Survey firms and inspection contractors want to lift cameras, laser scanners and release hooks that are too heavy for common camera drones. Our customers are system integrators, who fit their own payload under the aircraft and sell the complete outfit. They need a battery-powered heavy-lift multirotor drone that folds for transport in a van, unfolds in the field without tools and flies in light rain.

The integrators already own payload clamps. These ride on two parallel round rods, 12 mm in diameter and 160 mm apart; an older series needs 150 mm. They also stock the battery packs: 67 × 213 × 81 mm, 2.33 kg, 22.2 V and 27 Ah, used two at a time and changed by hand between flights.

We expect to sell 150 aircraft a year, built to order. It is a premium product: reliability and easy repair count for more than the lowest price, but the volume won't carry expensive tooling throughout. Processes and suppliers are open.

| Subject | Target or limit |
|---|---|
| Payload | 6 kg |
| Mass with packs, without payload | 9.6 kg |
| Flight time | 1.1 h without payload, 0.5 h with 6 kg |
| Circle over the turning propellers | 2.0 m at most |
| Stowed, no tools | 800 × 800 mm, 850 mm high at most |
| Room for the payload, standing on the ground | 200 mm wide, 350 mm high |
| Clear rod length for the clamps | 130 mm at least |
| Landing | 3 g with full payload |
| One motor stopped, full payload | holds height long enough to land |
| Weather | IP43, −15 to 50 °C |

## Design

**What the aircraft has to lift**

The budget is 9.6 kg plus 6 kg of payload. My pieces add up to more: 2.95 kg for hub, box and legs, 6 × 0.38 for arms, 6 × 0.15 for rotors and 4.67 for packs, or about 10.8 kg. I therefore size for 16.8 kg, which is 165 N. Three load cases follow:

- Full thrust: 48 N up at each rotor, for the structure.
- Landing at 3 g: 16.8 × 9.81 × 3 / 2 = 250 N on each skid.
- Payload at 3 g: 177 N on the rods.

**How many rotors**

I compare layouts with one propeller, 559 mm across, that gives about 45 N at full speed.

| Layout | Hover load per rotor | Result |
|---|---|---|
| Four | 41 N | Almost no reserve. Larger propellers would cure that, but three rotors can't balance the aircraft |
| Six | 27.5 N | Full thrust is 1.6 times hover thrust; circle 1,743 mm |
| Eight | 21 N | With the same 33 mm between tips the circle grows to 2,106 mm |

Six it is, on a radius of 592 mm. If one motor stops, the opposite one is throttled back. The other four give 180 N against 165 N, and their turning directions still cancel.

**Which way the arms fold**

Each arm reaches 467 mm beyond its hinge, and the hinges are 158 mm apart. Folded sideways, an arm would lie across its neighbours, so the arms would need several levels. Folded upward, they would stand about 1 m high, and lift would try to open every joint. Folded down, they hang beside the legs and lift closes the joint.

The lift moment is 48 N × 434 mm = 20.8 N m. The socket's flange takes it against the bracket about 28 mm above the pin, so flange and pin each see 740 N. In double shear the 5 mm pin carries 740 / (2 × 19.6) = 19 MPa. Bending governs: 370 N × 7.6 mm / 12.3 mm³ = 229 MPa, well under the yield of hardened 420. The latch holds only the arm's weight: at 3 g, at most 0.53 × 9.81 × 3 × 434 / 31 = 220 N. A 7 mm sprung button in a keyhole does that, with 220 / (2 × 1.3 × 1.6) = 53 MPa on its shoulders, and a thumb releases it against about 6 N from its spring.

Polyurethane buffers catch a falling arm at 73°. A hard push squeezes them to 80°.

**Arms, hub and legs**

The arm is a carbon tube, 25 × 1 mm. At the socket's mouth it carries 48 × 392 / 435 mm³ = 43 MPa. An aluminium tube of that size would add about 200 g over six arms.

The hub is two 2 mm plates, 36 mm apart, with the hinge brackets between them. An arm's moment becomes a pair of forces in the plates: 48 × 459 / 38 = 580 N, or 145 N for each M3 screw.

The legs lean 21° to spread the skids. On landing each 20 × 1 mm leg tube sees 125 N × 185 mm / 270 mm³ = 86 MPa at its clamp. Together two legs bring 50 N m into the hub. A single 2 mm plate would have to take that in bending, so a brace between the plates turns it into 1,300 N of shear in each.

**Packs below, electronics on top**

Packs on the roof would take the place of the autopilot and the satellite antenna. They go under the hub, in a box with a rear door, and slide out on nylon runners. The payload rods hang below in ribbed rubber sleeves. A second set of holes brings them from 160 to 150 mm. At 3 g a rod carries 88 N × 173.5 mm / 4 / 88 mm³ = 43 MPa.

**Motor and propeller**

An outrunner of 260 rpm/V drives each propeller directly. It turns 5,770 rpm unloaded at 22.2 V, and the propeller needs 4,300 at most, so no reducer is needed. The motor gives 0.9 N m lasting and 1.45 N m at peak; its controller gives 25 A × 0.0367 N m/A = 0.92 N m lasting. Torque goes with thrust: if 45 N takes the full 1.45 N m, loaded hover takes 0.89. That leaves no thermal margin.

Two 696 bearings sit in one bore, under a lip that takes the lift. The blades fold on 6 mm posts held at both ends. Disc springs and PTFE washers give them friction.

**Materials and processes at 150 a year**

| Pieces | Material | Process and what it asks |
|---|---|---|
| Hub plates, panels, box walls, floor, door | phenolic laminate, 2 mm | routed; no tooling, round inside corners |
| Brackets, pods, covers, leg fittings | aluminium 6061-T6 | milled, anodised; corners to suit the cutter |
| Arm sockets, bells, blade clamps | aluminium 7075-T6 | milled or turned, for the most loaded fittings |
| Pins, latch buttons, shafts | stainless 420 | turned, hardened, ground |
| Blades | PA6-GF30 | moulded, one mould for each hand; 900 of each a year |
| Lenses | PC | moulded, with draft |
| Canopy | ASA | formed over a tool |
| Feet, rod sleeves, arm bungs | EPDM | moulded |
| Strain reliefs, antenna holders | PA12 | printed |
| Tubes, frameless motors, bearings, plugs, radios, autopilot | – | bought |

The laminate is half as dense as aluminium, doesn't conduct beside the sockets and lets radio waves through.

**Power and leads**

Each pack has an XT90 plug. Both feed a board in the hub with a fuse for every arm. It gives 150 A lasting; loaded hover takes about 111 A. Two power leads and a signal lead run through each arm, over a nylon roller on the hinge pin. They have 21 mm of slack in the tube, and folding takes 13 mm at most. The leads of the mast, rod antennas, payload plugs and rangefinder enter the hub through slit grommets, which go on after the leads have passed.

**Assembly and repair**

1. Board, braces, leg mounts and top bars go on the lower plate.
2. Each arm is finished on the bench and screwed down.
3. The panels are bonded in, then the upper plate is bonded and screwed on for good.
4. The arms are plugged in through a hatch. Mast, box, rods and legs follow.
5. The avionics tray shuts the hatch and the canopy covers it. Propellers and packs go on last.

An arm can be unplugged through the hatch, unscrewed and slid out with the upper plate in place.

**Check against the brief**

The model that follows doesn't yet have the changes called for below; the misses hold up its release.

| Target | Verdict |
|---|---|
| 6 kg payload | Thrust 270 N against 165 N. Thermal margin missed: the motors last at 0.9 N m, 1% above loaded hover; heat in long hover to be tested. Motors and controllers must last at well over hover's 0.89 N m at 50 °C and give at least 165 / 4 / 45 × 1.45 = 1.33 N m through a landing on four, and more of both with larger propellers; their size has to be worked out and adds mass |
| 9.6 kg | Missed: about 10.8 kg. Hub, box, legs and arms must lose 1.2 kg plus what stronger motors, larger propellers and the longer arms for them add; where has to be worked out |
| 1.1 h | Missed. Two packs hold 1,199 Wh. The budgeted 1,060 W grows by (10.8/9.57)^1.5 to about 1,270 W: 0.94 h to empty. Even at 9.6 kg the packs would be empty after 1,199 / 1,060 = 1.13 h, or 33 minutes with payload, which leaves too little to land on, so both flight times need larger propellers as well as less mass. The circle has 257 mm to spare, but the longer arms must still fold clear of legs, skids and ground, and torque and stowed size have to be worked out again |
| 0.5 h with 6 kg | Missed: 2,200 W grows to about 2,470 W, 29 minutes to empty, with no reserve |
| 2.0 m circle | Met: 1,743 mm |
| Stowed size | Met with the arms as modelled: about 712 mm across with the arms on their buffers, 760 mm high |
| Payload room | Met: 257 mm between the legs at the rods' height; the lowest parts near it, the rod antennas, end 367 mm above the ground |
| Rods | Diameter and spacing met: 12 mm, 160 or 150 mm apart. Clear length met: 150 mm between the hangers, or 138 mm for a clamp that would touch the payload plugs, 2 mm outside the rods. At 160 mm an antenna passes 8 mm outside each rod, so both antennas stand beside hangers, out of the clamps' length; 40 mm further back, the left one would leave a thicker clamp only 112 mm. They pass 3 mm from the aluminium hangers: radio range to be tested, and room for the clamps too |
| Packs | Met: two, together 134 × 213 × 81 mm, fit the box's 152 × 222 × 82 mm and are changed by hand through the door |
| 3 g landing | Not shown: the tubes' stresses above are to be set against the supplier's strengths, the legs' also doubled to 172 MPa for one skid; joints and a landing on one skid to be tested |
| One motor stopped | Not shown: 9% of thrust in hand, above the motors' lasting torque, rests on an assumed 45 N. Thrust on nearly empty packs to be worked out with the stronger motors; heat and steering to be tested |
| IP43, −15 to 50 °C | Missed for solids: a 1 mm wire enters the pods' 3 mm drains, the open motors and the battery box. Drains and box need screens with openings under 1 mm, the motors a guard as fine. Spray, cold and heat to be tested |
| Premium price level | Not costed: pieces, moulds and labour at 150 a year to be added up |

Mass is the main weakness, since it also costs the flight time. Two others, outside the table, stay open too, since easy repair counts. The bonded upper plate makes a damaged hub hard to rebuild, and the motor bearings must be renewed whenever a rotor is drawn off. The plate needs a seal that can be undone and the shaft a fit that spares the bearings, unless the customer agrees to exchange whole hubs and motors; I have yet to ask.

design.py (build123d, millimetres) builds the pieces and their assembly, and ends with product, the parts list, where each made piece names the folder of its shop programs. Its other words: bodies: what moves as one, the first standing still; joins: how the copies of a body hold; joints: a tree, each at 0 in the pose drawn; after: joints that move first; holds_by: the pair that keeps a setting, or hand, or load; stops: copies that meet at the end of a range; springs: their two ends; cables: drawn only; order: each copy with the way it comes from, and how far; show: about six seconds of the product at work; bends: pressed aside as the other moves; carries: the load of its use; yearly: how many are made in a year; spec: the ratings, loads, sizes and flows of such a product; drives: what moves each axis; tools: tool points with their payload; balances: it walks, flies, swims or balances; tolerances: datums, sizes and fits that matter, by piece. Part 1 of 4:

FILE: design.py
"""Folding heavy-lift hexacopter. +y is forward, +x the aircraft's right; arms count anticlockwise from the right one."""
import functools
import math

from build123d import *


# ---------------------------------------------------------------- sizes
SPAN, ARM_Z, ARMS = 1250, 560, 6
SHEET = 2
M3_CLEAR, M25_CLEAR, M2_CLEAR, RIVET_HOLE, TAPPING_PILOT = 3.2, 2.7, 2.2, 2.6, 2.3
CLAMP_PLAY, SLIT, LEAD_IN = 0.05, 1.2, 0.3
PLATE_TAP, COVER_TAP, BAR_TAP = 8, 7.5, 8

# hub
HUB_FLATS, HUB_GAP, LOBE_R, LOBE_W = 260, 36, 149.8, 44
HUB_Z = ARM_Z - 22  # underside of the lower plate
DECK_Z = HUB_Z + SHEET
ROOF_Z = DECK_Z + HUB_GAP
TOP_Z = ROOF_Z + SHEET
LOBE_SLOT_R = 134
PANEL_R, PANEL_W = 120, 89.6
GROOVE_W, GROOVE_DEEP = SHEET + 0.3, 0.8  # blind, in the plates' inner faces; the adhesive that holds and seals the panels fills them
TAB_X, TAB_W, TAB_SLOT = (-22, 22), 12, 15.5  # each panel's tabs go through both plates
CORNER_SEAL, CORNER_SEAL_OUT = (6, 5, HUB_GAP + 0.6), 1.4  # foam between a panel's end and the bracket: along the panel, inward, high; and past the end
SOCKET_X, SOCKET_SCREWS, SAFETY_X = (0, 24.5), (13, 28), -33
DISPLAY_X, DISPLAY_SCREWS, KEY_X, SMA_X = 16, (36, 22), (-16, -30), 8.5
WINDOW, WINDOW_T = (36, 21, 5), 0.5
OVAL_HOLE = (13, 5)
GROMMET_HOLE, GROMMET_LIP, GROMMET_SLIT = 13, 1.5, 0.1  # the bare holes pass a JST GH or SMA plug
LOW_GROMMETS, MAST_GROMMET = [(86, -62), (86, 62), (-86, 62)], (106, 26)
AERIAL_LEAD, PAYLOAD_LEADS, LIDAR_LEAD, MAST_LEAD = (1.4, 2.2, -2.2), [(2.6, 2.2, 2.2), (2.6, -2.2, 2.2)], (3, -2.2, -2.2), (3, 0, 0)  # d, x, y in their grommets
HATCH, TRAY, TRAY_T, TRAY_SCREW_R = (128, 66), (151, 72), 1.5, 71  # across the flats, and half the width
TRAY_Z = TOP_Z + TRAY_T
FAN_AT, FAN_W, FAN_T, FAN_PITCH, FAN_BORE = (37, -42), 25, 10, 20, 22
TOP_GROMMETS = [(x, y) for y in (-55, 55) for x in (-14, 14)]
BOARD_FLATS, BOARD_POSTS, BOARD_POST_H, PCB = 116, (72, 44), 6, 1.6
PACK_PADS, PAYLOAD_PADS = ((13.4, -52.5), (4.4, -52.5)), ((5, 57), (12, 51))  # plus and minus, on each side
FEED_R, SIGNAL_PLUG, SUPPLY_PLUG, OUTPUT_PLUG = 52, (51, 15), (9, 29), (0, -8)
SIGNAL_SIDES = (1, -1, 1, -1, -1, 1)  # of each arm's feed, away from the pack and payload leads
XT60, XT60_PITCH, XT60_GRIP, XT60_NOSE = (8.2, 15.6), 7.2, 8, 7
XT60_MALE, XT60_CUPS, XT60_CAP = 16, 4, 1  # the plug's body, its solder cups, and the wall of the cap over them
XT60_H = XT60_GRIP + XT60_MALE + XT60_CUPS + XT60_CAP  # 1.4 under the tray
PACK_WIRE_HOLE, WIRE_HOLE, PAYLOAD_WIRE_HOLE, CONTACT_HOLE = 4.4, 2.5, 1.75, 4.5  # 10, 14 and 18 AWG; 3.5 mm contacts
CANOPY_FLATS, CANOPY_TOP, CANOPY_RIM, CANOPY_H, CANOPY_WALL, CANOPY_HOLE = 160, 108, 182, 42, 1.5, 3.6
GASKET_W, GASKET_T, GASKET_GAP, GASKET_STOP_D = 10, 1.5, 1, 6  # squeezed by a third

# arm hinge, about a point of the arm's axis over the pin
HINGE_R, PIN_Z, PIN_D, FOLD = 158, -16, 5, 80
BRACKET_W, BRACKET_BACK, HEAD_X, HEAD_TOP = 42, -41, (-8, 5), 20
BRACKET_SCREWS = [(x, y) for x in (-37, -13) for y in (-17.5, 17.5)]
FORK_W, EAR_W, EAR_R, ROOM_W, BOSS_END = 30.2, 29, 4.5, 28, -34
BRIDGE_Z, TONGUE_Z, TONGUE_W = (1, 13.4), (14, 19), 18
HORN_Y, HORN_R, HORN_FACE = (6.4, 13.4), (17, 27), -2.3  # the fold's stop, inside the bracket; its face lies at that x when folded
BUFFER_D, BUFFER_X, BUFFER_Z, BUFFER_SCREW = 8, -1, (3.5, 11.5), (0.5, 9.5)
BUFFER_Y = sum(HORN_Y) / 2
RELIEF_Z, ARM_WIRES = (DECK_Z + ROOF_Z) / 2 - ARM_Z, [(3.4, 3.6, -6.5), (3.4, -3.6, -6.5), (2, 0, -7.5)]  # plus, minus, signal: d, y, z
BRAID, BRAID_END = 0.3, 60  # the wall of each lead's chafe sleeve, and where it ends in the tube
ROLLER_D, ROLLER_L, BUSH_L, LIP_R, LIP_EDGE = 9.5, 2 * HORN_Y[0] - 0.4, 12, 1, 0.5  # the leads bend over a roller on the pin, and over the wire way's round lip
HEAD_SLOT, HEAD_SLOT_AT = (8, 2, 1), (-1, -8.5)
BUTTON_X, BUTTON_D, NECK_D, BUTTON_TOP, BUTTON_TRAVEL = -1, 7, 4, 28, 3.2
LOCK_Z, SPRING_FLOOR, GUIDE_D, GUIDE_L = (10.5, 16), 2.5, 8, 8
RAMP = [(HEAD_X[0], 15.3), (-4.3, TONGUE_Z[0])]  # 19 degrees, 33 where it meets the greased button
TUBE_D, TUBE_WALL, SLEEVE_D, WIRE_WAY, SOCKET_WAY = 25, 1, 28, 20, 22
FLANGE_END, SOCKET_FLOOR, SOCKET_END, KEEL_W = 9, 7, 42, 10
SOCKET_PINCH, CROSS_BOLT_X = (37.5, -18), 23
SHIELD_D, SHIELD_END = 5, 12.2  # a sleeve, bonded through both walls of the tube, keeps the sliding leads off the bolt's thread
SOCKET_SAW = (40, 28, -31)  # the slitting saw's diameter, and where its centre stops

# pod and motor, about the point where the arm's axis meets the rotor's
POD_X, POD_W, POD_Z, POD_NOSE_R = (-44, 33), 44, (-11.5, 19), 16
ROTOR_R = SPAN / 2 - POD_X[1]
COLLAR_END, POD_FLOOR, POD_ROOF, POD_ROOM_X = -70, -32, 15, -28
LUG_X, LUG_Y, LUG_H, COLLAR_KEY_X, KEY_SEAT = (-65, -54), 16.6, 8, -59.5, -15.5
POD_SAW = (32, -58, 27)
COVER_SCREWS = [(x, y) for x in (-34, 17) for y in (-18.5, 18.5)]
LOUVRE_X, LOUVRE_Z, LOUVRE = (-18, 6), (-2.5, 0.5, 3.5, 6.5, 9.5), (18, 1.5, 1.2)
COVER_T, LENS_X, LENS, BAND_T, BAND_FROM = 2.5, 22, (14, 23), 0.3, 15
BAND_Z = (POD_Z[0] + 0.5, POD_Z[1] - 0.5)
SINK_X, SINK_W, SINK_TOP, ESC_Z, ESC_POST_Y = (-13, 11), 22, -8, -6, 14
ESC_HALF, LAMP = [(28.8, 7.3, 3), (22.4, 13.4, 3), (14.4, 13.4, 2), (10.4, 17.5, 2), (-26.7, 17.5, 3.2)], (14, 22)
ESC_FEED, ESC_SIGNAL, PHASE_PADS, ESC_LAMP, LAMP_PADS = (-23, 11), (-23, 0), (-16.3, 7), (8, 14.2), (-4, 3)
PHASE_LEAD, PHASE_PITCH, BULLET_D, BULLET_Z, BOOT_WALL = 3, 3.6, 3.5, (-10, -3, 2.5), 0.4
PHASE_SLOT = (14, 6)  # it passes the 5.2 bullet plugs beside two leads
DRAIN, DRAIN_X, WEEP_D, WEEP_X = (14, 3), -24.5, 3, -32.5  # the room's drain, and the tube's
POD_SEAL_T, POD_SEAL_GAP, POD_STOP_D, NOTCH_END = 0.5, 0.4, 4.2, POD_FLOOR + 1  # the gasket is squeezed by a fifth, to the stops round the cover's screws
BUNG_X, BUNG_FLOOR, BUNG_WALL, BUNG_WIRES = -40, 3, 1.2, [(3.6, 1.5), (-3.6, 1.5), (0, 5)]  # its leads' y and z
MOTOR_D, MOTOR_PCD, PHASE_SLOT_X = 67, 24, -21
BASE_Z, BASE_D, STATOR_BORE, STATOR_D, STACK_Z, SLOTS, POLES = (18, 35), 33, 30, 60, (24, 32), 24, 28
BEARING, BEARING_Z = (6, 15, 5), (18.1, 29)  # 696 with C3 clearance
RING_Z, BELL_Z, BELL_HUB_D, SPOKES = (23.5, 35), (32.5, 36, 38, 41), 28, 6
SHAFT_END, SHAFT_SEAT_D, PILOT_D, SHIM = 15.3, 8, 10, 0.5
PIVOT_X, PIVOT_D, PILLAR_Y, CLAMP_T, CLAMP_W, ROOT_T, WASHER_T = 22, 6, 10, 2.5, 16, 4.5, 0.5
SEAT_TOP = BELL_Z[3] + CLAMP_T
BLADE_Z = SEAT_TOP + WASHER_T + ROOT_T / 2
DISC_Z, DISC_H, PIVOT_SEAT = BLADE_Z + ROOT_T / 2 + WASHER_T, 0.55, 0.8  # room of the disc springs; how deep the pivots stand in the cap
CAP_Z = DISC_Z + DISC_H
BLADE_STOP, BLADE_EDGE, NOSE, CAMBER, STOP_D, STOPS = 97, 0.9, 0.4, 0.05, 4, (24.4, 12)
ROTOR_LEAD, BLADE_SWING = (-4, 1, -1, -1, -1.5, 2.5), (5, 8, 9, 9, 6, 6)
# 22 x 8.5 inch blade, 45 N a rotor at full speed: radius, leading edge, trailing edge, rise, pitch angle, thickness
BLADE_PLAN = [(25, 6.8, -6.8, 0, 0, 4.3), (33, 6.8, -7, 0, 2, 4.3), (42, 9, -15, 0.4, 12, 4.3), (51, 12.5, -25, 1.2, 16.5, 4), (62, 15.5, -32, 1.4, 16.5, 3.7),
              (80, 17.8, -30, 1.2, 16.5, 3.6), (135, 17, -25, 0.5, 13.5, 3), (205, 14, -18, 0, 9.5, 2.3), (256, 11.5, -12.5, 0, 7.7, 1.8), (269, 10.5, -11.3, 0, 7.5, 1.7)]
WINGLET = [(272, 8.5, -11.3, 0.3, 5, 1.7), (275, 4, -12, 1.1, 2.5, 1.8), (277.5, -3.5, -13.5, 2.3, 0, 1.9), (279.5, -12, -15.5, 3.8, 0, 1.9)]
BLADE_SECTIONS, NECK_EDGE, NECK_END = 42, 3.2, (34, 50)  # the neck's edges are thick, and thin out between those radii
TUBE_L = ROTOR_R + POD_FLOOR - HINGE_R - SOCKET_FLOOR

# battery box and payload rails
BOX_W, BOX_L, BOX_REAR, BOX_Z, FLOOR_Z = 156, 224, -106, (431, 534), 440
BOX_FRONT, BOX_IN = BOX_REAR + BOX_L, BOX_W / 2 - SHEET
BAR_W, FLOOR_BAR_H, FLOOR_BAR_Y, HOLE_PITCH, BAR_HOLES = 10, 6, (-87, 13, 113), 10, 13
TOP_BAR_Y, TOP_BAR_X, TOP_BAR_SCREW_Z, SUNK_D = 86, 28, 532, 6.7
LIGHTENING_D, LIGHTENING_X = 7, [0, *[s * x for s in (-1, 1) for x in (9, 18, 39, 48, 57)]]
POST, POST_FRONT_Z, POST_SIDE_Z = 8, (450, 527), (458, 519)
NOTCH_X, NOTCH_W, NOTCH_H = 38, 24, 19
DOOR_AXIS, DOOR_HINGE_Z, DOOR_RIVETS, DOOR_OPEN = (-79.5, -106.5), (459.5, 520.5), (8.5, 17), 217
CATCH_Y, CATCH_Z, CATCH_RIVETS, CATCH_TRAVEL, KEEPER_RIVETS = -95, 491.5, 18, 4, (67, 11)
PACK, PAD_T = (67, 213, 81), 3
RUNNER_X, RUNNER, SIDE_PAD_Z, END_PAD_AT, SQUEEZE = (-50, -10, 10, 50), (10, 210, 3), (455, 505), (48, 466), 0.5
PACK_Z, PACK_STRAP_X, PACK_STRAP = FLOOR_Z + SHEET + RUNNER[2], 24, (15, 0.8)
RAIL_D, RAIL_L, RAIL_X, RAIL_Y, RAIL_Z = 12, 325, 80, -2, 419
HANGER_D, HANGER_L, HANGER_BORE, HANGER_GAP, HANGER_FOOT = 22, 23.5, 15.9, 150, 6
HANGER_SCREWS, RAIL_BRACKET_X, RAIL_BRACKET_T, RAIL_OPTION = (-17, 12), (40, 60), 4, 5
HANGER_SHOULDER = (13.5, 1)  # bore and length; it stops the sleeve
RUBBER_BORE, RUBBER_D, RUBBER_RIB_D, RUBBER_RIB_W, RUBBER_RIBS, RUBBER_L = 11.8, 14.4, 16.4, 2, 8, 22  # the sleeve
HANGER_OFFSET = (FLOOR_BAR_Y[2] - FLOOR_BAR_Y[0] - HANGER_GAP - HANGER_L) / 2
ROD_ANTENNA_Y, ROD_ANTENNA_Z, ROD_ANTENNA_LEAN, ROD_ANTENNA_L, HOLDER_SCREWS = (-70, -94), 468, 13, 114, (-10, 10)  # the right one's y, and the left one's before its half turn: beside the hangers, out of the clamps' length
PAYLOAD_PLUG = (96, 80, 415)

# legs
SKID_X, SKID_Z, SKID_D, SKID_L, LEG_D, LEG_Y, LEG_LEAN = 294, 16, 18, 480, 20, 38, 21
LEG_L = (HUB_Z - SKID_Z) / math.cos(math.radians(LEG_LEAN))
LEG_TOP_X = SKID_X - LEG_L * math.sin(math.radians(LEG_LEAN))
MOUNT_BASE, MOUNT_END, MOUNT_FLOOR, MOUNT_PINCH = -9, -44, -6, (22.5, -36)
MOUNT_SCREW_X, MOUNT_SCREW_Y, MOUNT_SEAT, MOUNT_SAW = (88, 103), 12, 4, (32, 13.5, -26)
BRACE_X, BRACE_W, BRACE_WALL, BRACE_RAIL, BRACE_SCREW_X = (72, 108), 31, 7, 4.5, (76, 103)
TEE_D, TEE_H, TEE_SHOULDER, TEE_FLOOR, TEE_LUG_Y, TEE_LUG_Z, TEE_LUG_W, TEE_SAW = 23, 50, 13, 12, 14.2, (20, 43), 8, (40, 27.5, 7)
TEE_LOW, TEE_END = -13, TEE_D / 2 + 1.3  # 1.5 mm deeper under the skid, for the thread of its screw
LEG_TUBE_L = LEG_L + MOUNT_FLOOR - TEE_FLOOR
FOOT_D, FOOT_L, FOOT_END, STRAP_AT = 32, 36, 5, 446

# satellite mast, other antennas, rangefinder
MAST_X, MAST_D, MAST_TOP, MAST_POST_H, MAST_CAP_H, MAST_SEAT = 117, 5, 739, 40, 26, 14
MAST_TIE_Z, MAST_LEAD_X = (702, 658), MAST_D / 2 + 1.6
DOWEL_D, DOWEL_L, DOWEL_X = 2, 6, -4.5  # they give the compass its heading
RECEIVER_SCREW_R, RECEIVER_LEAD_X = 20, 14
SMA_D, SMA_FLAT, SMA_L, SMA_NUT, SMA_SEAT = 6.35, 2.8, 11, 2, 5  # 1/4-36 bulkhead jack with one flat
WHIP_OUT, WHIP_H = 22, 96
LIDAR_X, LIDAR_DROP, GUTTER = -29, 8, (5, 4.5)  # the bracket's gutters, wide and deep


# ---------------------------------------------------------------- helpers
def outline(*corners):
    """A face through corners (u, v) or (u, v, radius)."""
    with BuildSketch() as s:
        Polygon(*[c[:2] for c in corners], align=None)
        for c in corners:
            if len(c) > 2:
                fillet(s.vertices().sort_by_distance((c[0], c[1], 0))[0], c[2])
    return s.sketch


def both_sides(*half):
    """The corners on the +v side, followed by their mirror images."""
    return [*half, *[(c[0], -c[1], *c[2:]) for c in reversed(half)]]


def rectangle(u0, u1, v0, v1, r=0):
    return outline(*[(u, v, r) if r else (u, v) for u, v in ((u0, v0), (u1, v0), (u1, v1), (u0, v1))])


def discs(d, places=((0, 0),)):
    with BuildSketch() as s:
        with Locations(*places):
            Circle(d / 2)
    return s.sketch


def slots(length, width, places, angle=0):
    with BuildSketch() as s:
        with Locations(*places):
            SlotOverall(length, width, rotation=angle)
    return s.sketch


def grid(du, dv, u=0, v=0):
    return [(u + i * du / 2, v + j * dv / 2) for i in (-1, 1) for j in (-1, 1)]


def polar(angle, r, t=0):
    a = math.radians(angle)
    return (r * math.cos(a) - t * math.sin(a), r * math.sin(a) + t * math.cos(a))


def along(axis, sketch, start, end, mode=Mode.ADD):
    """Extrudes a sketch along x (drawn in y, z), y (in x, z) or z (in x, y)."""
    plane, way = {"x": (Plane.YZ, Vector(1, 0, 0)), "y": (Plane.XZ, Vector(0, 1, 0)), "z": (Plane.XY, Vector(0, 0, 1))}[axis]
    extrude(sketch.moved(Location(way * start) * plane.location), abs(end - start), dir=way * math.copysign(1, end - start), mode=mode)


def cut(axis, sketch, start, end):
    along(axis, sketch, start, end, Mode.SUBTRACT)


def turned(*corners, mode=Mode.ADD):
    """Revolves corners (radius, z) about z."""
    revolve(outline(*corners).moved(Plane.XZ.location), Axis.Z, mode=mode)


def lugged_ring(d, width, reach, r, ways):
    """A disc with a lug of that width toward each of the angles in ways, blended by r."""
    with BuildSketch() as s:
        Circle(d / 2)
        for way in ways:
            Rectangle(reach, width, rotation=way, align=(Align.MIN, Align.CENTER))
        roots = [v for v in s.vertices() if abs(math.hypot(v.X, v.Y) - d / 2) < 1e-4
                 and any(abs(abs(polar(-way, v.X, v.Y)[1]) - width / 2) < 1e-4 for way in ways)]
        fillet(roots, r)
    return s.sketch


def saw_path(d, stop, start):
    """What a slitting saw sweeps between two places of its centre."""
    with BuildSketch() as s:
        SlotCenterPoint(((stop[0] + start[0]) / 2, (stop[1] + start[1]) / 2), stop, d)
    return s.sketch


def tube(d, wall, length, bevel=0):
    with BuildPart() as p:
        along("z", discs(d), 0, length)
        if bevel:
            chamfer(p.edges().filter_by(GeomType.CIRCLE), bevel)
        cut("z", discs(d - 2 * wall), 0, length)
    return p.part


def lead_in(d, place, way, size=LEAD_IN):
    """Chamfers the mouth of a bore; way points into it."""
    with Locations(Plane(place, z_dir=way)):
        Cone(d / 2 + size, d / 2, size, align=(Align.CENTER, Align.CENTER, Align.MIN), mode=Mode.SUBTRACT)


def pad(w, length, t):
    with BuildPart() as p:
        along("z", rectangle(-w / 2, w / 2, -length / 2, length / 2, 2), 0, t)
    return p.part


ARM_ANGLES = [k * 360 / ARMS for k in range(ARMS)]
SPACERS = grid(2 * TOP_BAR_X, 2 * TOP_BAR_Y)
MOUNT_SCREWS, BRACE_SCREWS = ([c for x in xs for c in grid(2 * x, 2 * MOUNT_SCREW_Y)] for xs in (MOUNT_SCREW_X, BRACE_SCREW_X))
PLATE_SCREWS = [polar(a, HINGE_R + x, y) for a in ARM_ANGLES for x, y in BRACKET_SCREWS]
ROW_X = [(k - BAR_HOLES // 2) * HOLE_PITCH for k in range(BAR_HOLES)]
FOOT_SCREWS = PLATE_SCREWS[:2]  # these two hold the mast as well
TRAY_SCREWS = [polar(a, TRAY_SCREW_R) for a in (30, 150, 210, 330)]
FAN_SCREWS = grid(FAN_PITCH, FAN_PITCH)[::3]


# ---------------------------------------------------------------- hub
def hub_plate(inner, holes, *openings):
    """inner: the height of the face that has the grooves for the panels."""
    root = (HUB_FLATS / 2 - LOBE_W / 4) / math.cos(math.radians(30))
    lobe = [(root, -LOBE_W / 2, 17), (LOBE_R, -LOBE_W / 2, 2), (LOBE_R, LOBE_W / 2, 2), (root, LOBE_W / 2, 17)]
    with BuildPart() as p:
        along("z", outline(*[(*polar(a, x, y), r) for a in ARM_ANGLES for x, y, r in lobe]), 0, SHEET)
        for a in ARM_ANGLES:
            cut("z", slots(PANEL_W + GROOVE_W, GROOVE_W, [polar(a + 30, PANEL_R + SHEET / 2)], a + 120), inner, abs(inner - GROOVE_DEEP))
        chamfer(p.faces().filter_by(Axis.Z).filter_by_position(Axis.Z, inner, inner)[0].inner_wires().edges(), LEAD_IN)
        cut("z", discs(M3_CLEAR, [*PLATE_SCREWS, *SPACERS, *TRAY_SCREWS, *holes]), 0, SHEET)
        for opening in openings:
            cut("z", opening, 0, SHEET)
        for a in ARM_ANGLES:
            cut("z", slots(TAB_SLOT, GROOVE_W, [polar(a + 30, PANEL_R + SHEET / 2, x) for x in TAB_X], a + 120), 0, SHEET)
    return p.part


def make_lower_plate():
    """Its slots drain the hinge brackets."""
    return hub_plate(SHEET, [*grid(*BOARD_POSTS), *MOUNT_SCREWS], discs(GROMMET_HOLE, LOW_GROMMETS), *[slots(*OVAL_HOLE, [polar(a, LOBE_SLOT_R)], a) for a in ARM_ANGLES])


def make_upper_plate():
    """The hatch under the canopy leads to the arms' plugs"""
    return hub_plate(0, BRACE_SCREWS, hatch(*HATCH), discs(GROMMET_HOLE, [MAST_GROMMET]), discs(6.5, [(MAST_X, 0)]))


def panel(*openings):
    """A wall of the hub, tabbed through both plates and bonded in their grooves; +z faces out."""
    h, tip = HUB_GAP / 2 + GROOVE_DEEP - 0.05, HUB_GAP / 2 + SHEET - 0.05
    tabs = [c for x in TAB_X for c in ((x - TAB_W / 2 - 0.5, h, 1.1), (x - TAB_W / 2 + 0.5, tip, 0.5), (x + TAB_W / 2 - 0.5, tip, 0.5), (x + TAB_W / 2 + 0.5, h, 1.1))]
    with BuildPart() as p:
        along("z", outline(*both_sides((-PANEL_W / 2, h), *tabs, (PANEL_W / 2, h))), 0, SHEET)
        for opening in openings:
            cut("z", opening, 0, SHEET)
    return p.part


def make_plain_panel():
    return panel()


def make_antenna_panel():
    with BuildSketch() as hole:  # SMA bulkhead, 1/4-36 with one flat
        Circle(SMA_D / 2 + 0.075)
        add(rectangle(-SMA_D, SMA_D, SMA_FLAT + 0.1, SMA_D), mode=Mode.SUBTRACT)
    return panel(hole.sketch.moved(Pos(SMA_X, 0)))


def make_power_panel():
    return panel(*[rectangle(x - 5.7, x + 5.7, -11.4, 11.4, 2) for x in SOCKET_X],  # XT90 panel sockets
                 discs(M25_CLEAR, [c for x in SOCKET_X for c in grid(*SOCKET_SCREWS, x)]), discs(7.1, [(SAFETY_X, 0)]))


def make_display_panel():
    return panel(rectangle(DISPLAY_X - 15.2, DISPLAY_X + 15.2, -8.2, 8.2, 1.5),
                 discs(M2_CLEAR, grid(*DISPLAY_SCREWS, DISPLAY_X)), discs(7.1, [(x, 0) for x in KEY_X]))


def make_display_window():
    """Bonded all round over the display's opening."""
    w, h, r = WINDOW
    with BuildPart() as p:
        along("z", rectangle(-w / 2, w / 2, -h / 2, h / 2, r), 0, WINDOW_T)
    return p.part


def make_corner_seal():
    """About the panel's inner corner: a wedge of foam stuck to the panel, whose slope the bracket's cheek presses in. The arm still slides out past it."""
    w, deep, high = CORNER_SEAL
    with BuildPart() as p:
        along("z", outline((0, 0), (-w, 0), (-w, -deep), (-deep * math.tan(math.radians(30)), -deep)), -high / 2, high / 2)
    return p.part


def hexagon(flats, r):
    return outline(*[(*polar(a, flats / 2 / math.cos(math.radians(30))), r) for a in ARM_ANGLES])


def hatch(flats, half):
    with BuildSketch() as s:
        add(hexagon(flats, 16))
        Rectangle(2 * half, flats, mode=Mode.INTERSECT)
        fillet([v for v in s.vertices() if abs(v.X) > half - 1e-4], 6)
    return s.sketch


def make_avionics_tray():
    """Shuts the hatch and spreads the radios' heat. A fan drives the canopy's air into the hub, whose plates lie in the rotors' wash; it comes back through three windows."""
    x, y = FAN_AT
    with BuildPart() as p:
        along("z", hatch(*TRAY), 0, TRAY_T)
        cut("z", discs(M3_CLEAR, TRAY_SCREWS), 0, TRAY_T)
        cut("z", discs(GROMMET_HOLE, TOP_GROMMETS), 0, TRAY_T)
        cut("z", discs(FAN_BORE, grid(2 * x, 2 * y)), 0, TRAY_T)
        cut("z", discs(2.5, [(x + u, y + v) for u, v in FAN_SCREWS]), 0, TRAY_T)
    return p.part


def make_fan():
    with BuildPart() as p:
        along("z", rectangle(-FAN_W / 2, FAN_W / 2, -FAN_W / 2, FAN_W / 2, 2), 0, FAN_T)
        cut("z", discs(FAN_W - 1.5), 0, FAN_T)
        cut("z", discs(2.8, grid(FAN_PITCH, FAN_PITCH)), 0, FAN_T)
        along("z", discs(13), 0, FAN_T - 1)
        for w, length in ((FAN_W, 1.5), (1.5, FAN_W)):
            along("z", rectangle(-w / 2, w / 2, -length / 2, length / 2), 0, 1.5)
    return p.part


def make_canopy_gasket():
    with BuildPart() as p:
        along("z", hexagon(CANOPY_RIM, 28), 0, GASKET_T)
        cut("z", hexagon(CANOPY_RIM - 2 * GASKET_W, 28 - GASKET_W), 0, GASKET_T)
        cut("z", discs(GASKET_STOP_D + 0.2, SPACERS), 0, GASKET_T)
    return p.part


def canopy_form(skin):
    """The canopy's tool, or with skin its outside: a six-sided crown on a flat rim."""
    slope = (CANOPY_FLATS - CANOPY_TOP) / 2 / (CANOPY_H - CANOPY_WALL)
    less = 2 * (CANOPY_WALL - skin) * (math.hypot(1, slope) - slope)
    top = CANOPY_H - CANOPY_WALL + skin
    with BuildPart() as p:
        loft([hexagon(CANOPY_FLATS - less, 16).moved(Pos(0, 0, skin)), hexagon(CANOPY_TOP - less, 16).moved(Pos(0, 0, top))], ruled=True)
        fillet(p.edges().group_by(Axis.Z)[-1], 7 + skin)
        along("z", hexagon(CANOPY_RIM + 40, 20), skin - 5, skin)
        fillet([e for e in p.edges().filter_by_position(Axis.Z, skin - 0.01, skin + 0.01) if e.center().length < CANOPY_RIM / 2 + 8], 3.5 - skin)
    return p.part


def make_canopy():
    outside, inside = canopy_form(CANOPY_WALL), canopy_form(0)
    with BuildPart() as p:
        add(outside)
        add(inside, mode=Mode.SUBTRACT)
        along("z", hexagon(CANOPY_RIM, 28), 0, CANOPY_H + 1, Mode.INTERSECT)
        cut("z", discs(CANOPY_HOLE, SPACERS), 0, CANOPY_WALL + 1)
    return p.part


def spacer(flats, length):
    with BuildPart() as p:
        with BuildSketch():
            RegularPolygon(flats / 2, 6, major_radius=False)
            Circle(1.5, mode=Mode.SUBTRACT)
        extrude(amount=length)
    return p.part


def grommet(wall, *leads):
    """It seals round its leads, each (d, x, y). Slit from the rim to each bore, it goes on after their plugs have passed the bare hole."""
    r, rim, low, high = GROMMET_HOLE / 2, GROMMET_HOLE / 2 + GROMMET_LIP, -GROMMET_LIP, wall + GROMMET_LIP
    with BuildPart() as p:
        turned((0, low), (rim, low, 1), (rim, 0), (r, 0), (r, wall), (rim, wall), (rim, high, 1), (0, high))
        for d, x, y in leads:
            cut("z", discs(d - 0.2, [(x, y)]), low, high)
            cut("z", rectangle(0, rim + 1, -GROMMET_SLIT / 2, GROMMET_SLIT / 2).moved(Pos(x, y) * Rot(0, 0, math.degrees(math.atan2(y, x)))), low, high)
    return p.part


def make_phase_grommet():
    """Slit from one end through its three bores."""
    (length, width), wall = PHASE_SLOT, POD_Z[1] - POD_ROOF
    with BuildPart() as p:
        for grow, low, high in ((0, 0, wall), (2, -1, 0), (2, wall, wall + 1)):
            along("z", slots(length + grow, width + grow, [(0, 0)]), low, high)
        cut("z", discs(PHASE_LEAD - 0.3, [(i * PHASE_PITCH, 0) for i in (-1, 0, 1)]), -1, wall + 1)
        cut("z", rectangle(-PHASE_PITCH, length, -GROMMET_SLIT / 2, GROMMET_SLIT / 2), -1, wall + 1)
    return p.part


def make_power_board():
    with BuildPart() as p:
        along("z", outline(*[(*polar(a + 30, BOARD_FLATS / 2 / math.cos(math.radians(30))), 12) for a in ARM_ANGLES]), 0, PCB)
        cut("z", discs(M3_CLEAR, grid(*BOARD_POSTS)), 0, PCB)
        cut("z", discs(PACK_WIRE_HOLE, [(s * x, y) for x, y in PACK_PADS for s in (-1, 1)]), 0, PCB)
        cut("z", discs(PAYLOAD_WIRE_HOLE, [(s * x, y) for x, y in PAYLOAD_PADS for s in (-1, 1)]), 0, PCB)
        cut("z", discs(CONTACT_HOLE, [polar(a, FEED_R, s * XT60_PITCH / 2) for a in ARM_ANGLES for s in (-1, 1)]), 0, PCB)
    return p.part


def xt60_outline(less):
    """Two cut corners, on the side of minus, key it."""
    x, y = XT60[0] / 2 - less, XT60[1] / 2 - less
    return outline((x, y), (-x, y), (-x, 2.2 - y), (2.2 - x, -y), (x - 2.2, -y), (x, 2.2 - y))


XT60_POLES = [(0, s * XT60_PITCH / 2) for s in (1, -1)]


def make_feed_socket():
    with BuildPart() as p:
        along("z", xt60_outline(0), 0, XT60_GRIP)
        along("z", xt60_outline(0.98), XT60_GRIP, XT60_GRIP + XT60_NOSE)
        chamfer(p.edges().group_by(Axis.Z)[-1], LEAD_IN)
        along("z", discs(CONTACT_HOLE - 0.2, XT60_POLES), 0, -PCB - 1.5)
    return p.part


def make_feed_plug():
    """An XT60 male; the leads are soldered across its cups and leave through the side of the insulating cap."""
    with BuildPart() as p:
        along("z", xt60_outline(0), XT60_GRIP, XT60_GRIP + XT60_MALE)
        along("z", xt60_outline(0.3), XT60_GRIP + XT60_MALE, XT60_H)
        cut("z", xt60_outline(1), XT60_GRIP, XT60_GRIP + XT60_NOSE + 0.3)
    return p.part


# ---------------------------------------------------------------- arm hinge
def make_hinge_bracket():
    low, high, half, inner = DECK_Z - ARM_Z, ROOF_Z - ARM_Z, BRACKET_W / 2, ROOM_W / 2
    with BuildPart() as p:
        along("z", rectangle(BRACKET_BACK, HEAD_X[1], -half, half, 2), low - SHEET, HEAD_TOP)
        cut("y", rectangle(BRACKET_BACK, HEAD_X[0], high, HEAD_TOP), -half, half)
        cut("y", rectangle(BRACKET_BACK, HEAD_X[0], low - SHEET, low), -half, half)
        room = both_sides((HEAD_X[0], inner, 4.2), (-16, inner, 2), (-20, inner + 4, 4.2), (BOSS_END + 4, inner + 4, 4.2), (BOSS_END, inner, 2), (BRACKET_BACK - 1, inner))
        cut("z", outline(*room), low - SHEET, HEAD_TOP)
        for side in (-1, 1):  # the cheeks, with shallow recesses
            for x0, x1 in ((-38, -27), (-24, -10)):
                cut("y", rectangle(x0, x1, low + 4, high - 4, 3.2), side * half, side * (half - 0.5))
            cut("y", slots(*HEAD_SLOT[:2], [HEAD_SLOT_AT]), side * half, side * (half - HEAD_SLOT[2]))
        cut("x", rectangle(-FORK_W / 2, FORK_W / 2, low - 10, BRIDGE_Z[0], 3.2), *HEAD_X)
        chamfer([e for e in p.edges().group_by(Axis.X)[-1] if abs(e.center().Y) < FORK_W / 2 + 0.01 and e.center().Z < BRIDGE_Z[0] + 0.01], LEAD_IN)
        cut("x", rectangle(-TONGUE_W / 2 - 0.3, TONGUE_W / 2 + 0.3, BRIDGE_Z[1], HEAD_TOP), *HEAD_X)
        for side in (-1, 1):  # pockets for the buffers and the socket's horns
            cut("z", slots(BUFFER_D + 12.2, BUFFER_D + 0.2, [(BUFFER_X - 6, side * BUFFER_Y)]), low - SHEET, BUFFER_Z[1])
            cut("y", discs(2.5, [BUFFER_SCREW]), side * BUFFER_Y, side * half)
        cut("z", discs(GUIDE_D, [(BUTTON_X, 0)]), BRIDGE_Z[1] - GUIDE_L, BRIDGE_Z[1])
        cut("z", discs(BUTTON_D, [(BUTTON_X, 0)]), SPRING_FLOOR, BRIDGE_Z[1])
        cut("z", discs(3.1, [(BUTTON_X, 0)]), BRIDGE_Z[0], SPRING_FLOOR)
        cut("y", discs(PIN_D, [(0, PIN_Z)]), -half, half)
        cut("z", discs(3, BRACKET_SCREWS), low, low + PLATE_TAP)
        cut("z", discs(3, BRACKET_SCREWS), high, high - PLATE_TAP)
    return p.part


def make_fold_buffer():
    """A pair stops the falling arm at 73 degrees, 23 mm from the pin; a hard push or a free fall squeezes them by a third, to 80."""
    with BuildPart() as p:
        along("z", discs(BUFFER_D), *BUFFER_Z)
    return p.part


def make_button_guide():
    return tube(GUIDE_D + 0.04, (GUIDE_D - BUTTON_D) / 2 + 0.01, GUIDE_L, 0.25)


RELIEF_X = (BRACKET_BACK - 2, BRACKET_BACK + 4)


def make_strain_relief():
    """Half of the wall that shuts the bracket's back and grips the arm's leads. It slides over the cheeks, and the hub plates press the halves together."""
    y, back, face = ROOM_W / 2 - 0.2, RELIEF_X[0], BRACKET_BACK - 0.2
    hook = [(BOSS_END + 0.1, y), (BOSS_END + 2.1, y + 2), (BOSS_END + 3.2, y + 0.9), (BOSS_END + 0.8, y - 1.6)]
    with BuildPart() as p:
        along("z", outline(*both_sides((back, y + 2.2), (face, y + 2.2), (face, y), *hook, (face, y - 1.6))), 0, HUB_GAP / 2)
        along("x", rectangle(-7, 7, 0, 3.5), *RELIEF_X)
        for d, u, _ in ARM_WIRES:
            cut("x", discs(d - 0.3, [(u, 0)]), *RELIEF_X)
    return p.part


def folded(x, up):
    """The place on the socket that comes to lie at x, so far over the pin, when the arm is folded."""
    u, v = polar(FOLD, x, up)
    return u, PIN_Z + v


def socket_side():
    """The socket from the side: horn, ear, gusset, pinch lug and tongue."""
    (px, pz), top, under = SOCKET_PINCH, PIN_Z + EAR_R, DECK_Z - ARM_Z + 0.3
    tip = folded(HORN_FACE, HORN_R[1])
    horn = [(-10, top, 4), (*folded(HORN_FACE, HORN_R[0]), 3.2), (*tip, 1), (tip[0], under, 2), (HEAD_X[0], under)]
    return outline(*horn, (*folded(-5, -7), 2), (px - 4.5, -14.5, 3.2), (px - 4.5, pz - 4.5, 3.5), (SOCKET_END, pz - 4.5, 4), (SOCKET_END, TONGUE_Z[1]),
                   (HEAD_X[0], TONGUE_Z[1]), *RAMP, (HEAD_X[1], TONGUE_Z[0]), (HEAD_X[1], top))


def socket_way():
    """Half the wire way through the flange: a round lip toward the roller, and a chamfer toward the tube."""
    r, face = SOCKET_WAY / 2, HEAD_X[1]
    with BuildSketch() as s:
        Polygon((face, 0), (face, r + LIP_R), (face + LIP_R, r + LIP_R), (face + LIP_R, r), (SOCKET_FLOOR - LIP_EDGE, r), (SOCKET_FLOOR, r + LIP_EDGE), (SOCKET_FLOOR, 0), align=None)
        add(discs(2 * LIP_R, [(face + LIP_R, r + LIP_R)]), mode=Mode.SUBTRACT)
    return s.sketch


def make_arm_socket():
    half, low = EAR_W / 2, SOCKET_PINCH[1] - 4.5
    d, x, z = SOCKET_SAW
    with BuildPart() as p:
        along("x", lugged_ring(SLEEVE_D, KEEL_W, -low, 4.2, [-90]), FLANGE_END, SOCKET_END)
        along("x", outline((half, low), (half, 9, 6), (TONGUE_W / 2, TONGUE_Z[1]), (-TONGUE_W / 2, TONGUE_Z[1]), (-half, 9, 6), (-half, low)), HEAD_X[1], FLANGE_END)
        along("x", rectangle(-TONGUE_W / 2, TONGUE_W / 2, *TONGUE_Z), HEAD_X[0], HEAD_X[1])
        for side in (-1, 1):  # ears and horns, with room for the roller between them
            along("x", rectangle(side * HORN_Y[0], side * half, low, PIN_Z + EAR_R), -EAR_R, HEAD_X[1])
            along("x", rectangle(side * HORN_Y[0], side * HORN_Y[1], low, PIN_Z + EAR_R), -HORN_R[1] - 1, -EAR_R)
        along("y", socket_side(), -half, half, Mode.INTERSECT)
        cut("x", discs(TUBE_D + CLAMP_PLAY), SOCKET_FLOOR, SOCKET_END)
        chamfer([e for e in p.edges().filter_by(GeomType.CIRCLE).group_by(Axis.X)[-1] if e.radius < SLEEVE_D / 2 - 1 and e.is_closed], 0.4)
        revolve(socket_way().moved(Plane.XZ.location), Axis.X, mode=Mode.SUBTRACT)
        cut("z", discs(BUTTON_D + 0.3, [(BUTTON_X, 0)]), *TONGUE_Z)  # keyhole
        cut("z", rectangle(HEAD_X[0], BUTTON_X, -NECK_D / 2 - 0.2, NECK_D / 2 + 0.2), *TONGUE_Z)
        cut("y", discs(PIN_D + 1, [(0, PIN_Z)]), -half, half)
        for side in (-1, 1):
            lead_in(PIN_D + 1, (0, side * half, PIN_Z), (0, -side, 0))
        cut("y", saw_path(d, (x, z), (x + d, z)), -SLIT / 2, SLIT / 2)
        cut("y", discs(M3_CLEAR, [(CROSS_BOLT_X, 0)]), -half, half)
        cut("y", discs(6, [SOCKET_PINCH]), -half, -KEEL_W / 2)
        cut("y", discs(M3_CLEAR, [SOCKET_PINCH]), -half, 0)
        cut("y", discs(3, [SOCKET_PINCH]), 0, half)
    return p.part


def clip_groove(r, low, high):
    turned((r, low), (r + 3, low), (r + 3, high), (r, high), mode=Mode.SUBTRACT)


PIN_R, PIN_END = PIN_D / 2 - 0.015, -BRACKET_W - 2.4
PIN_SHANK, PIN_HEAD = [(PIN_R - 0.4, PIN_END), (PIN_R, PIN_END + 0.4), (PIN_R, 0), (3.75, 0)], [(3.75, 0.75), (3, 1.5)]
PIN_GROOVE = (1.6, -BRACKET_W - 0.75, -BRACKET_W - 0.1)  # DIN 6799 - 3.2


def make_hinge_pin():
    with BuildPart() as p:
        turned((0, PIN_END), *PIN_SHANK, *PIN_HEAD, (0, PIN_HEAD[-1][1]))
        clip_groove(*PIN_GROOVE)
    return p.part


def make_hinge_bush():
    with BuildPart() as p:
        bore, seat = PIN_D / 2 + 0.01, PIN_D / 2 + 0.52
        turned((bore, 0.5), (4.5 - LEAD_IN, 0.5), (4.5, 0.5 - LEAD_IN), (4.5, 0), (seat, 0), (seat, 0.5 - BUSH_L), (seat - LEAD_IN, -BUSH_L), (bore, -BUSH_L))
    return p.part


def make_lead_roller():
    """It turns on the bushes' inner ends, which keep it in line for the pin."""
    return tube(ROLLER_D, (ROLLER_D - PIN_D - 1.3) / 2, ROLLER_L, LEAD_IN)


BUTTON_R, BUTTON_END, BUTTON_STOP = BUTTON_D / 2 - 0.03, BRIDGE_Z[0] - 1.9, SPRING_FLOOR + BUTTON_TRAVEL
BUTTON_STEM = [(1.2, BUTTON_END), (1.5, BUTTON_END + 0.3), (1.5, BUTTON_STOP), (2.2, BUTTON_STOP), (2.2, LOCK_Z[0]), (BUTTON_R, LOCK_Z[0])]
BUTTON_NECK, BUTTON_HEAD = (NECK_D / 2, LOCK_Z[1], BUTTON_TOP - 3), [(BUTTON_R, BUTTON_TOP - 0.5), (BUTTON_R - 0.5, BUTTON_TOP)]
BUTTON_GROOVE, LOCK_LEAD = (1.15, BRIDGE_Z[0] - 0.65, BRIDGE_Z[0]), 0.4  # DIN 6799 - 2.3


def make_latch_button():
    neck, low, high = BUTTON_NECK
    with BuildPart() as p:
        turned((0, BUTTON_END), *BUTTON_STEM, (BUTTON_R, low - LOCK_LEAD), (BUTTON_R - LOCK_LEAD, low), (neck, low), (neck, high), (BUTTON_R, high), *BUTTON_HEAD, (0, BUTTON_TOP))
        clip_groove(*BUTTON_GROOVE)
    return p.part


LATCH_SPRING = (6, 0.5, LOCK_Z[0] - SPRING_FLOOR)


def make_latch_spring():
    """The room of a coil spring, 12 long when free: 3.3 N fitted, 5.9 N pressed."""
    return tube(*LATCH_SPRING)


def make_arm_tube():
    with BuildPart() as p:
        along("x", discs(TUBE_D), 0, TUBE_L)
        cut("x", discs(TUBE_D - 2 * TUBE_WALL), 0, TUBE_L)
        cut("y", discs(SHIELD_D + 0.1, [(CROSS_BOLT_X - SOCKET_FLOOR, 0)]), -TUBE_D, TUBE_D)
        cut("z", discs(M25_CLEAR, [(TUBE_L + COLLAR_KEY_X - POD_FLOOR, 0)]), -TUBE_D, 0)
    return p.part


# ---------------------------------------------------------------- pod
POD_FLANK = [(POD_X[1], POD_W / 2, POD_NOSE_R), (POD_X[0] + 7.5, POD_W / 2, 7)]
MOTOR_SCREWS = [polar(45 + 90 * k, MOTOR_PCD / 2) for k in range(4)]
COLLAR_SCREWS = [(x, y) for x in LUG_X for y in (-LUG_Y, LUG_Y)]
WAIST = SLEEVE_D / 2 + 0.3
POD_ROOM = both_sides((30.5, 8, 4.2), (23, 14.8, 4.2), (15, 14.8, 3), (10.5, 19.5, 4.2), (POD_ROOM_X, 19.5, 4.2))
NOTCH_Y, POD_LAND = 7.5, POD_Z[0] + POD_SEAL_GAP


def pod_plan():
    lugs = [c for x in reversed(LUG_X) for c in ((x + 3.1, WAIST, 2.2), (x + 3.1, LUG_Y + 3, 3), (x - 3.1, LUG_Y + 3, 3), (x - 3.1, WAIST, 2.2))]
    return outline(*both_sides(*POD_FLANK, (POD_X[0] - 1.5, WAIST, 2.2), *lugs, (COLLAR_END - 2, WAIST)))

def make_pod():
    d, x, y = POD_SAW
    low, high = POD_Z
    with BuildPart() as p:
        along("x", rectangle(-POD_W / 2, POD_W / 2, POD_LAND, high), *POD_X)
        along("z", discs(POD_STOP_D, COVER_SCREWS), low, POD_LAND)
        along("x", lugged_ring(SLEEVE_D, LUG_H, LUG_Y + 3.5, 3.2, [0, 180]), COLLAR_END, POD_X[0])
        along("x", outline(polar(-54, SLEEVE_D / 2 - 0.1), (2.5, KEY_SEAT), (-2.5, KEY_SEAT), polar(-126, SLEEVE_D / 2 - 0.1)), COLLAR_END, POD_X[0])  # thread for the key screw
        along("z", pod_plan(), -SLEEVE_D, high, Mode.INTERSECT)
        cut("x", discs(TUBE_D + CLAMP_PLAY), COLLAR_END, POD_FLOOR)
        chamfer([e for e in p.edges().filter_by(GeomType.CIRCLE).group_by(Axis.X)[0] if e.is_closed], 0.4)
        cut("x", discs(WIRE_WAY), POD_FLOOR, POD_ROOM_X + 1)
        cut("z", outline(*POD_ROOM), low, POD_ROOF)
        cut("z", rectangle(POD_X[0], NOTCH_END, -NOTCH_Y, NOTCH_Y, 2.2), low, low + 5.5)  # where the tube's seat breaks through and its water runs off
        cut("z", discs(BASE_D + 0.05), BASE_Z[0], high)
        cut("z", discs(13), POD_ROOF, high)
        cut("z", discs(M3_CLEAR, MOTOR_SCREWS), POD_ROOF, high)
        cut("z", slots(*PHASE_SLOT, [(PHASE_SLOT_X, 0)], 90), POD_ROOF, high)
        cut("z", discs(2.5, COVER_SCREWS), low, low + COVER_TAP)
        for side in (-1, 1):
            cut("y", slots(*LOUVRE[:2], [(u, v) for u in LOUVRE_X for v in LOUVRE_Z]), side * POD_W / 2, side * (POD_W / 2 - LOUVRE[2]))
            cut("z", saw_path(d, (x, side * y), (x - d, side * y)), -SLIT / 2, SLIT / 2)
        cut("z", discs(5, COLLAR_SCREWS), -SLEEVE_D / 2, -LUG_H / 2)
        cut("z", discs(M25_CLEAR, COLLAR_SCREWS), -SLEEVE_D / 2, 0)
        cut("z", discs(2.5, COLLAR_SCREWS), 0, SLEEVE_D / 2)
        cut("z", discs(2.5, [(COLLAR_KEY_X, 0)]), -SLEEVE_D, 0)
    return p.part


def make_pod_gasket():
    """It passes inside the screws' stops, and outboard of the tube's end."""
    notches, gap = [(x, math.copysign(POD_W / 2, y)) for x, y in COVER_SCREWS], POD_STOP_D + 0.4
    with BuildPart() as p:
        along("z", outline(*both_sides(*POD_FLANK, (POD_X[0] + 0.2, 15.7, 2))), 0, POD_SEAL_T)
        cut("z", offset(outline(*POD_ROOM), -0.6), 0, POD_SEAL_T)
        cut("z", rectangle(POD_X[0] - 4, NOTCH_END, -NOTCH_Y - 2, NOTCH_Y + 2, 2.2), 0, POD_SEAL_T)
        cut("z", slots(gap + POD_W - 2 * COVER_SCREWS[1][1], gap, notches, 90), 0, POD_SEAL_T)
    return p.part


def make_arm_bung():
    """A rubber cup about the arm's axis (here z), pushed into the pod's wire way from the room. Its floor seals round the three leads,
    and it stands clear of the tube's bore, so that rain in a folded arm runs round it to the cover's weep hole."""
    seat, cup, bore = WIRE_WAY / 2 + 0.2, WIRE_WAY / 2 - 0.4, WIRE_WAY / 2 - 0.4 - BUNG_WALL
    with BuildPart() as p:
        turned((0, BUNG_X), (cup - 0.2, BUNG_X, 1), (cup, POD_FLOOR - 1), (seat, POD_FLOOR), (seat, POD_ROOM_X), (seat + 0.6, POD_ROOM_X), (seat + 0.6, POD_ROOM_X + 1),
               (bore + 0.8, POD_ROOM_X + 1), (bore, BUNG_X + BUNG_FLOOR, 0.5), (0, BUNG_X + BUNG_FLOOR))
        for (d, _, _), place in zip(ARM_WIRES, BUNG_WIRES):
            cut("z", discs(d - 0.3, [place]), BUNG_X, BUNG_X + BUNG_FLOOR)
    return p.part


def lens_outline(grow):
    return rectangle(LENS_X - LENS[0] / 2 - grow, LENS_X + LENS[0] / 2 + grow, -LENS[1] / 2 - grow, LENS[1] / 2 + grow, 3 + grow)


ESC_POSTS, PHASE_PORTS = [(0, -ESC_POST_Y), (0, ESC_POST_Y)], [(PHASE_PADS[0], i * PHASE_PADS[1]) for i in (-1, 0, 1)]
COVER_GROOVES, COVER_GROOVE = (-36, -38.7, -41.4), (26, 1.5, 0.4)
FIN_Y, FIN_SLOT = [side * y for side in (-1, 1) for y in (2.25, 5.25, 8.25)], (20, 2)


def make_pod_cover():
    top = POD_Z[0]
    low = top - COVER_T
    with BuildPart() as p:
        along("z", outline(*both_sides(*POD_FLANK, (POD_X[0] + 0.2, 15.7, 2))), low, top)
        along("z", rectangle(*SINK_X, -SINK_W / 2, SINK_W / 2, 2), top, SINK_TOP)  # the controller's heat sink
        along("z", rectangle(-2.5, 2.5, -ESC_POST_Y - 2.5, ESC_POST_Y + 2.5, 2.4), top, SINK_TOP)
        fillet([e for e in p.edges().filter_by(Axis.Z) if abs(abs(e.center().X) - 2.5) < 0.01 and abs(abs(e.center().Y) - SINK_W / 2) < 0.01], 2.2)
        along("z", discs(4.4, ESC_POSTS), SINK_TOP, ESC_Z)
        cut("z", discs(2, ESC_POSTS), low, ESC_Z)
        cut("z", rectangle(POD_X[0] - 4, NOTCH_END + 0.5, -NOTCH_Y, NOTCH_Y, 2.2), top - 1.2, top)  # room for the tube
        cut("z", rectangle(-22, -6, -7.5, 7.5, 2.2), low, low + 0.6)
        for side in (-1, 1):
            cut("z", rectangle(SINK_X[0] + 1.5, SINK_X[1] - 1.5, side * 0.75, side * 9.75, 1.1), low, low + 1.2)
        cut("z", slots(*FIN_SLOT, [(sum(SINK_X) / 2, y) for y in FIN_Y]), low, SINK_TOP - 1.5)
        cut("z", slots(*COVER_GROOVE[:2], [(x, 0) for x in COVER_GROOVES], 90), low, low + COVER_GROOVE[2])
        cut("z", lens_outline(0.15), low, top)
        cut("z", lens_outline(1.9), top - 1, top)
        cut("z", discs(M25_CLEAR, COVER_SCREWS), low, top)
        cut("z", slots(*DRAIN, [(DRAIN_X, 0)], 90), low, top)
        cut("z", discs(WEEP_D, [(WEEP_X, 0)]), low, top)
    return p.part


def make_lens():
    """A clear cup, its flange at z = 0."""
    with BuildPart() as p:
        extrude(lens_outline(0).moved(Pos(-LENS_X, 0, -1)), 4, dir=(0, 0, -1), taper=3)
        fillet(p.edges().group_by(Axis.Z)[0], 1.2)
        along("z", lens_outline(1.2).moved(Pos(-LENS_X, 0)), -1, 0)
        extrude(lens_outline(-1.2).moved(Pos(-LENS_X, 0)), 3.7, dir=(0, 0, -1), taper=3, mode=Mode.SUBTRACT)
        fillet(p.faces().filter_by(Axis.Z).sort_by(Axis.Z)[1].edges(), 0.5)
    return p.part


def make_lamp_board():
    with BuildPart() as p:
        along("z", rectangle(-LAMP[0] / 2, LAMP[0] / 2, -LAMP[1] / 2, LAMP[1] / 2, 4.5), 0, 1)
    return p.part


def make_speed_controller():
    with BuildPart() as p:
        along("z", outline(*both_sides(*ESC_HALF)), 0, PCB)
        cut("z", discs(M2_CLEAR, ESC_POSTS), 0, PCB)
        cut("z", discs(WIRE_HOLE, both_sides(ESC_FEED)), 0, PCB)
        cut("z", discs(CONTACT_HOLE, PHASE_PORTS), 0, PCB)
    return p.part


def make_phase_socket():
    """A bullet socket that hangs through the board by its collar."""
    low, top, _ = BULLET_Z
    r = CONTACT_HOLE / 2 - 0.05
    with BuildPart() as p:
        turned((0, low), (r, low), (r, ESC_Z + PCB), (r + 0.4, ESC_Z + PCB), (r + 0.4, top), (BULLET_D / 2 + LEAD_IN, top), (BULLET_D / 2, top - LEAD_IN), (BULLET_D / 2, low + 0.5), (0, low + 0.5))
    return p.part


def make_phase_boot():
    """Shrunk and sealed over a socket's tail, so that water on the pod's floor meets no bare phase."""
    r, low, top = CONTACT_HOLE / 2 - 0.05, BULLET_Z[0], ESC_Z - 0.1
    with BuildPart() as p:
        turned((0, low - BOOT_WALL), (r + BOOT_WALL, low - BOOT_WALL, BOOT_WALL), (r + BOOT_WALL, top), (r, top), (r, low), (0, low))
    return p.part


def make_phase_plug():
    low, seat, top = BULLET_Z
    r = BULLET_D / 2 + 0.02  # sprung
    with BuildPart() as p:
        turned((0, low + 1), (r - 0.5, low + 1), (r, low + 1.8), (r, seat), (2.6, seat), (2.6, top), (0, top))
    return p.part


def make_marker_band():
    """Self-adhesive film round the pod's nose, by which the pilot tells front from rear."""
    x, y, t = POD_X[1], POD_W / 2, BAND_T
    with BuildPart() as p:
        along("z", outline(*both_sides((x + t, y + t, POD_NOSE_R + t), (BAND_FROM, y + t))), *BAND_Z)
        cut("z", outline(*both_sides((x, y, POD_NOSE_R), (BAND_FROM - 1, y))), *POD_Z)
    return p.part


# ---------------------------------------------------------------- motor and propeller
SHOULDER_Z, SEAT_R = BEARING_Z[1] + BEARING[2], STATOR_BORE / 2 - 0.02
BASE_FOOT = [(BASE_D / 2 - 0.3, BASE_Z[0]), (BASE_D / 2, BASE_Z[0] + 0.3), (BASE_D / 2, STACK_Z[0])]
BASE_SEAT = [(SEAT_R - 0.5, BASE_Z[1]), (SEAT_R, BASE_Z[1] - 0.5), (SEAT_R, STACK_Z[0])]
BORE_R, BORE_BAND = BEARING[1] / 2 - 0.006, [-0.011, 0.007]  # N7 seat for the 696 outer ring
BASE_BORE = [(BORE_R + 0.3, BASE_Z[0]), (BORE_R, BASE_Z[0] + 0.3), (BORE_R, SHOULDER_Z), (6.5, SHOULDER_Z), (6.5, BASE_Z[1])]
BASE_HOLE_D, BASE_HOLES, BASE_TAP_Z = 4.5, [polar(90 * k, 11.3) for k in range(4)], BASE_Z[0] + 7
BEARING_SPACER = (BEARING[1] - 0.1, 1, BEARING_Z[1] - BEARING_Z[0] - BEARING[2])


def make_base_blank():
    with BuildPart() as p:
        turned(*BASE_FOOT, *reversed(BASE_SEAT), *reversed(BASE_BORE))
    return p.part


def make_motor_base():
    blank = make_base_blank()
    with BuildPart() as p:
        add(blank)
        cut("z", discs(3, MOTOR_SCREWS), BASE_Z[0], BASE_TAP_Z)
        cut("z", discs(BASE_HOLE_D, BASE_HOLES), *BASE_Z)
    return p.part


def make_bearing_spacer():
    return tube(*BEARING_SPACER)


def make_stator_core():
    with BuildPart() as p:
        with BuildSketch(Plane.XY.offset(STACK_Z[0])):
            Circle(STATOR_D / 2)
            with PolarLocations(0, SLOTS, start_angle=180 / SLOTS):
                Polygon(*both_sides((31, 0.8), (28.8, 0.8), (28.6, 2.45), (19.5, 1.26)), align=None, mode=Mode.SUBTRACT)
            Circle(STATOR_BORE / 2, mode=Mode.SUBTRACT)
        extrude(amount=STACK_Z[1] - STACK_Z[0])
    return p.part


def make_stator_winding():
    low, high = STACK_Z[0] - 2.7, STACK_Z[1] + 2.7
    ends = [rectangle(-w, w, low, high, 2.2).moved(Plane.YZ.offset(r).location) for r, w in ((20.2, 2.45), (28.2, 3.45))]
    with BuildPart() as coil:
        loft(ends, ruled=True)
        cut("x", rectangle(-1.32, 1.32, *STACK_Z), 19, 29)
    with BuildPart() as p:
        with PolarLocations(0, SLOTS):
            add(coil.part)
        turned((19.6, low + 0.6), (21, low + 0.6), (21, low + 2), (19.6, low + 2))
    return p.part


def make_magnet_ring():
    with BuildPart() as p:
        with BuildSketch(Plane.XY.offset(STACK_Z[0])):
            with PolarLocations(STATOR_D / 2 + 1.6, POLES):
                Rectangle(2.4, 5.6)
        extrude(amount=STACK_Z[1] - STACK_Z[0])
        turned((MOTOR_D / 2 - 1, RING_Z[0]), (MOTOR_D / 2, RING_Z[0]), (MOTOR_D / 2, RING_Z[1]), (MOTOR_D / 2 - 1, RING_Z[1]))
    return p.part


PILLARS, PIVOTS = [(0, -PILLAR_Y), (0, PILLAR_Y)], [(-PIVOT_X, 0), (PIVOT_X, 0)]


BELL_R, SPIGOT_R = MOTOR_D / 2, MOTOR_D / 2 - 1.02
BELL_RECESS = [(BELL_R - 2.5, BELL_Z[0]), (BELL_R - 2.5, BELL_Z[1]), (SHAFT_SEAT_D / 2, BELL_Z[1])]
BELL_RIM = [(SPIGOT_R - 0.3, BELL_Z[0]), (SPIGOT_R, BELL_Z[0] + 0.3), (SPIGOT_R, RING_Z[1]), (BELL_R, RING_Z[1])]
BELL_CROWN = [(BELL_HUB_D / 2, BELL_Z[3]), (BELL_HUB_D / 2 + 2, BELL_Z[2]), (BELL_R - 3, BELL_Z[2]), (BELL_R, BELL_Z[2] - 1.8)]


def make_bell_blank():
    with BuildPart() as p:
        turned(*reversed(BELL_RECESS), *BELL_RIM, *reversed(BELL_CROWN), (SHAFT_SEAT_D / 2 + 0.3, BELL_Z[3]), (SHAFT_SEAT_D / 2, BELL_Z[3] - 0.3))
    return p.part


def bell_windows():
    with BuildSketch() as s:
        Circle(MOTOR_D / 2 - 4)
        Circle(BELL_HUB_D / 2 + 2.5, mode=Mode.SUBTRACT)
        for k in range(SPOKES // 2):
            Rectangle(MOTOR_D, 4, rotation=k * 360 / SPOKES, mode=Mode.SUBTRACT)
        fillet(s.vertices(), 3.2)
    return s.sketch
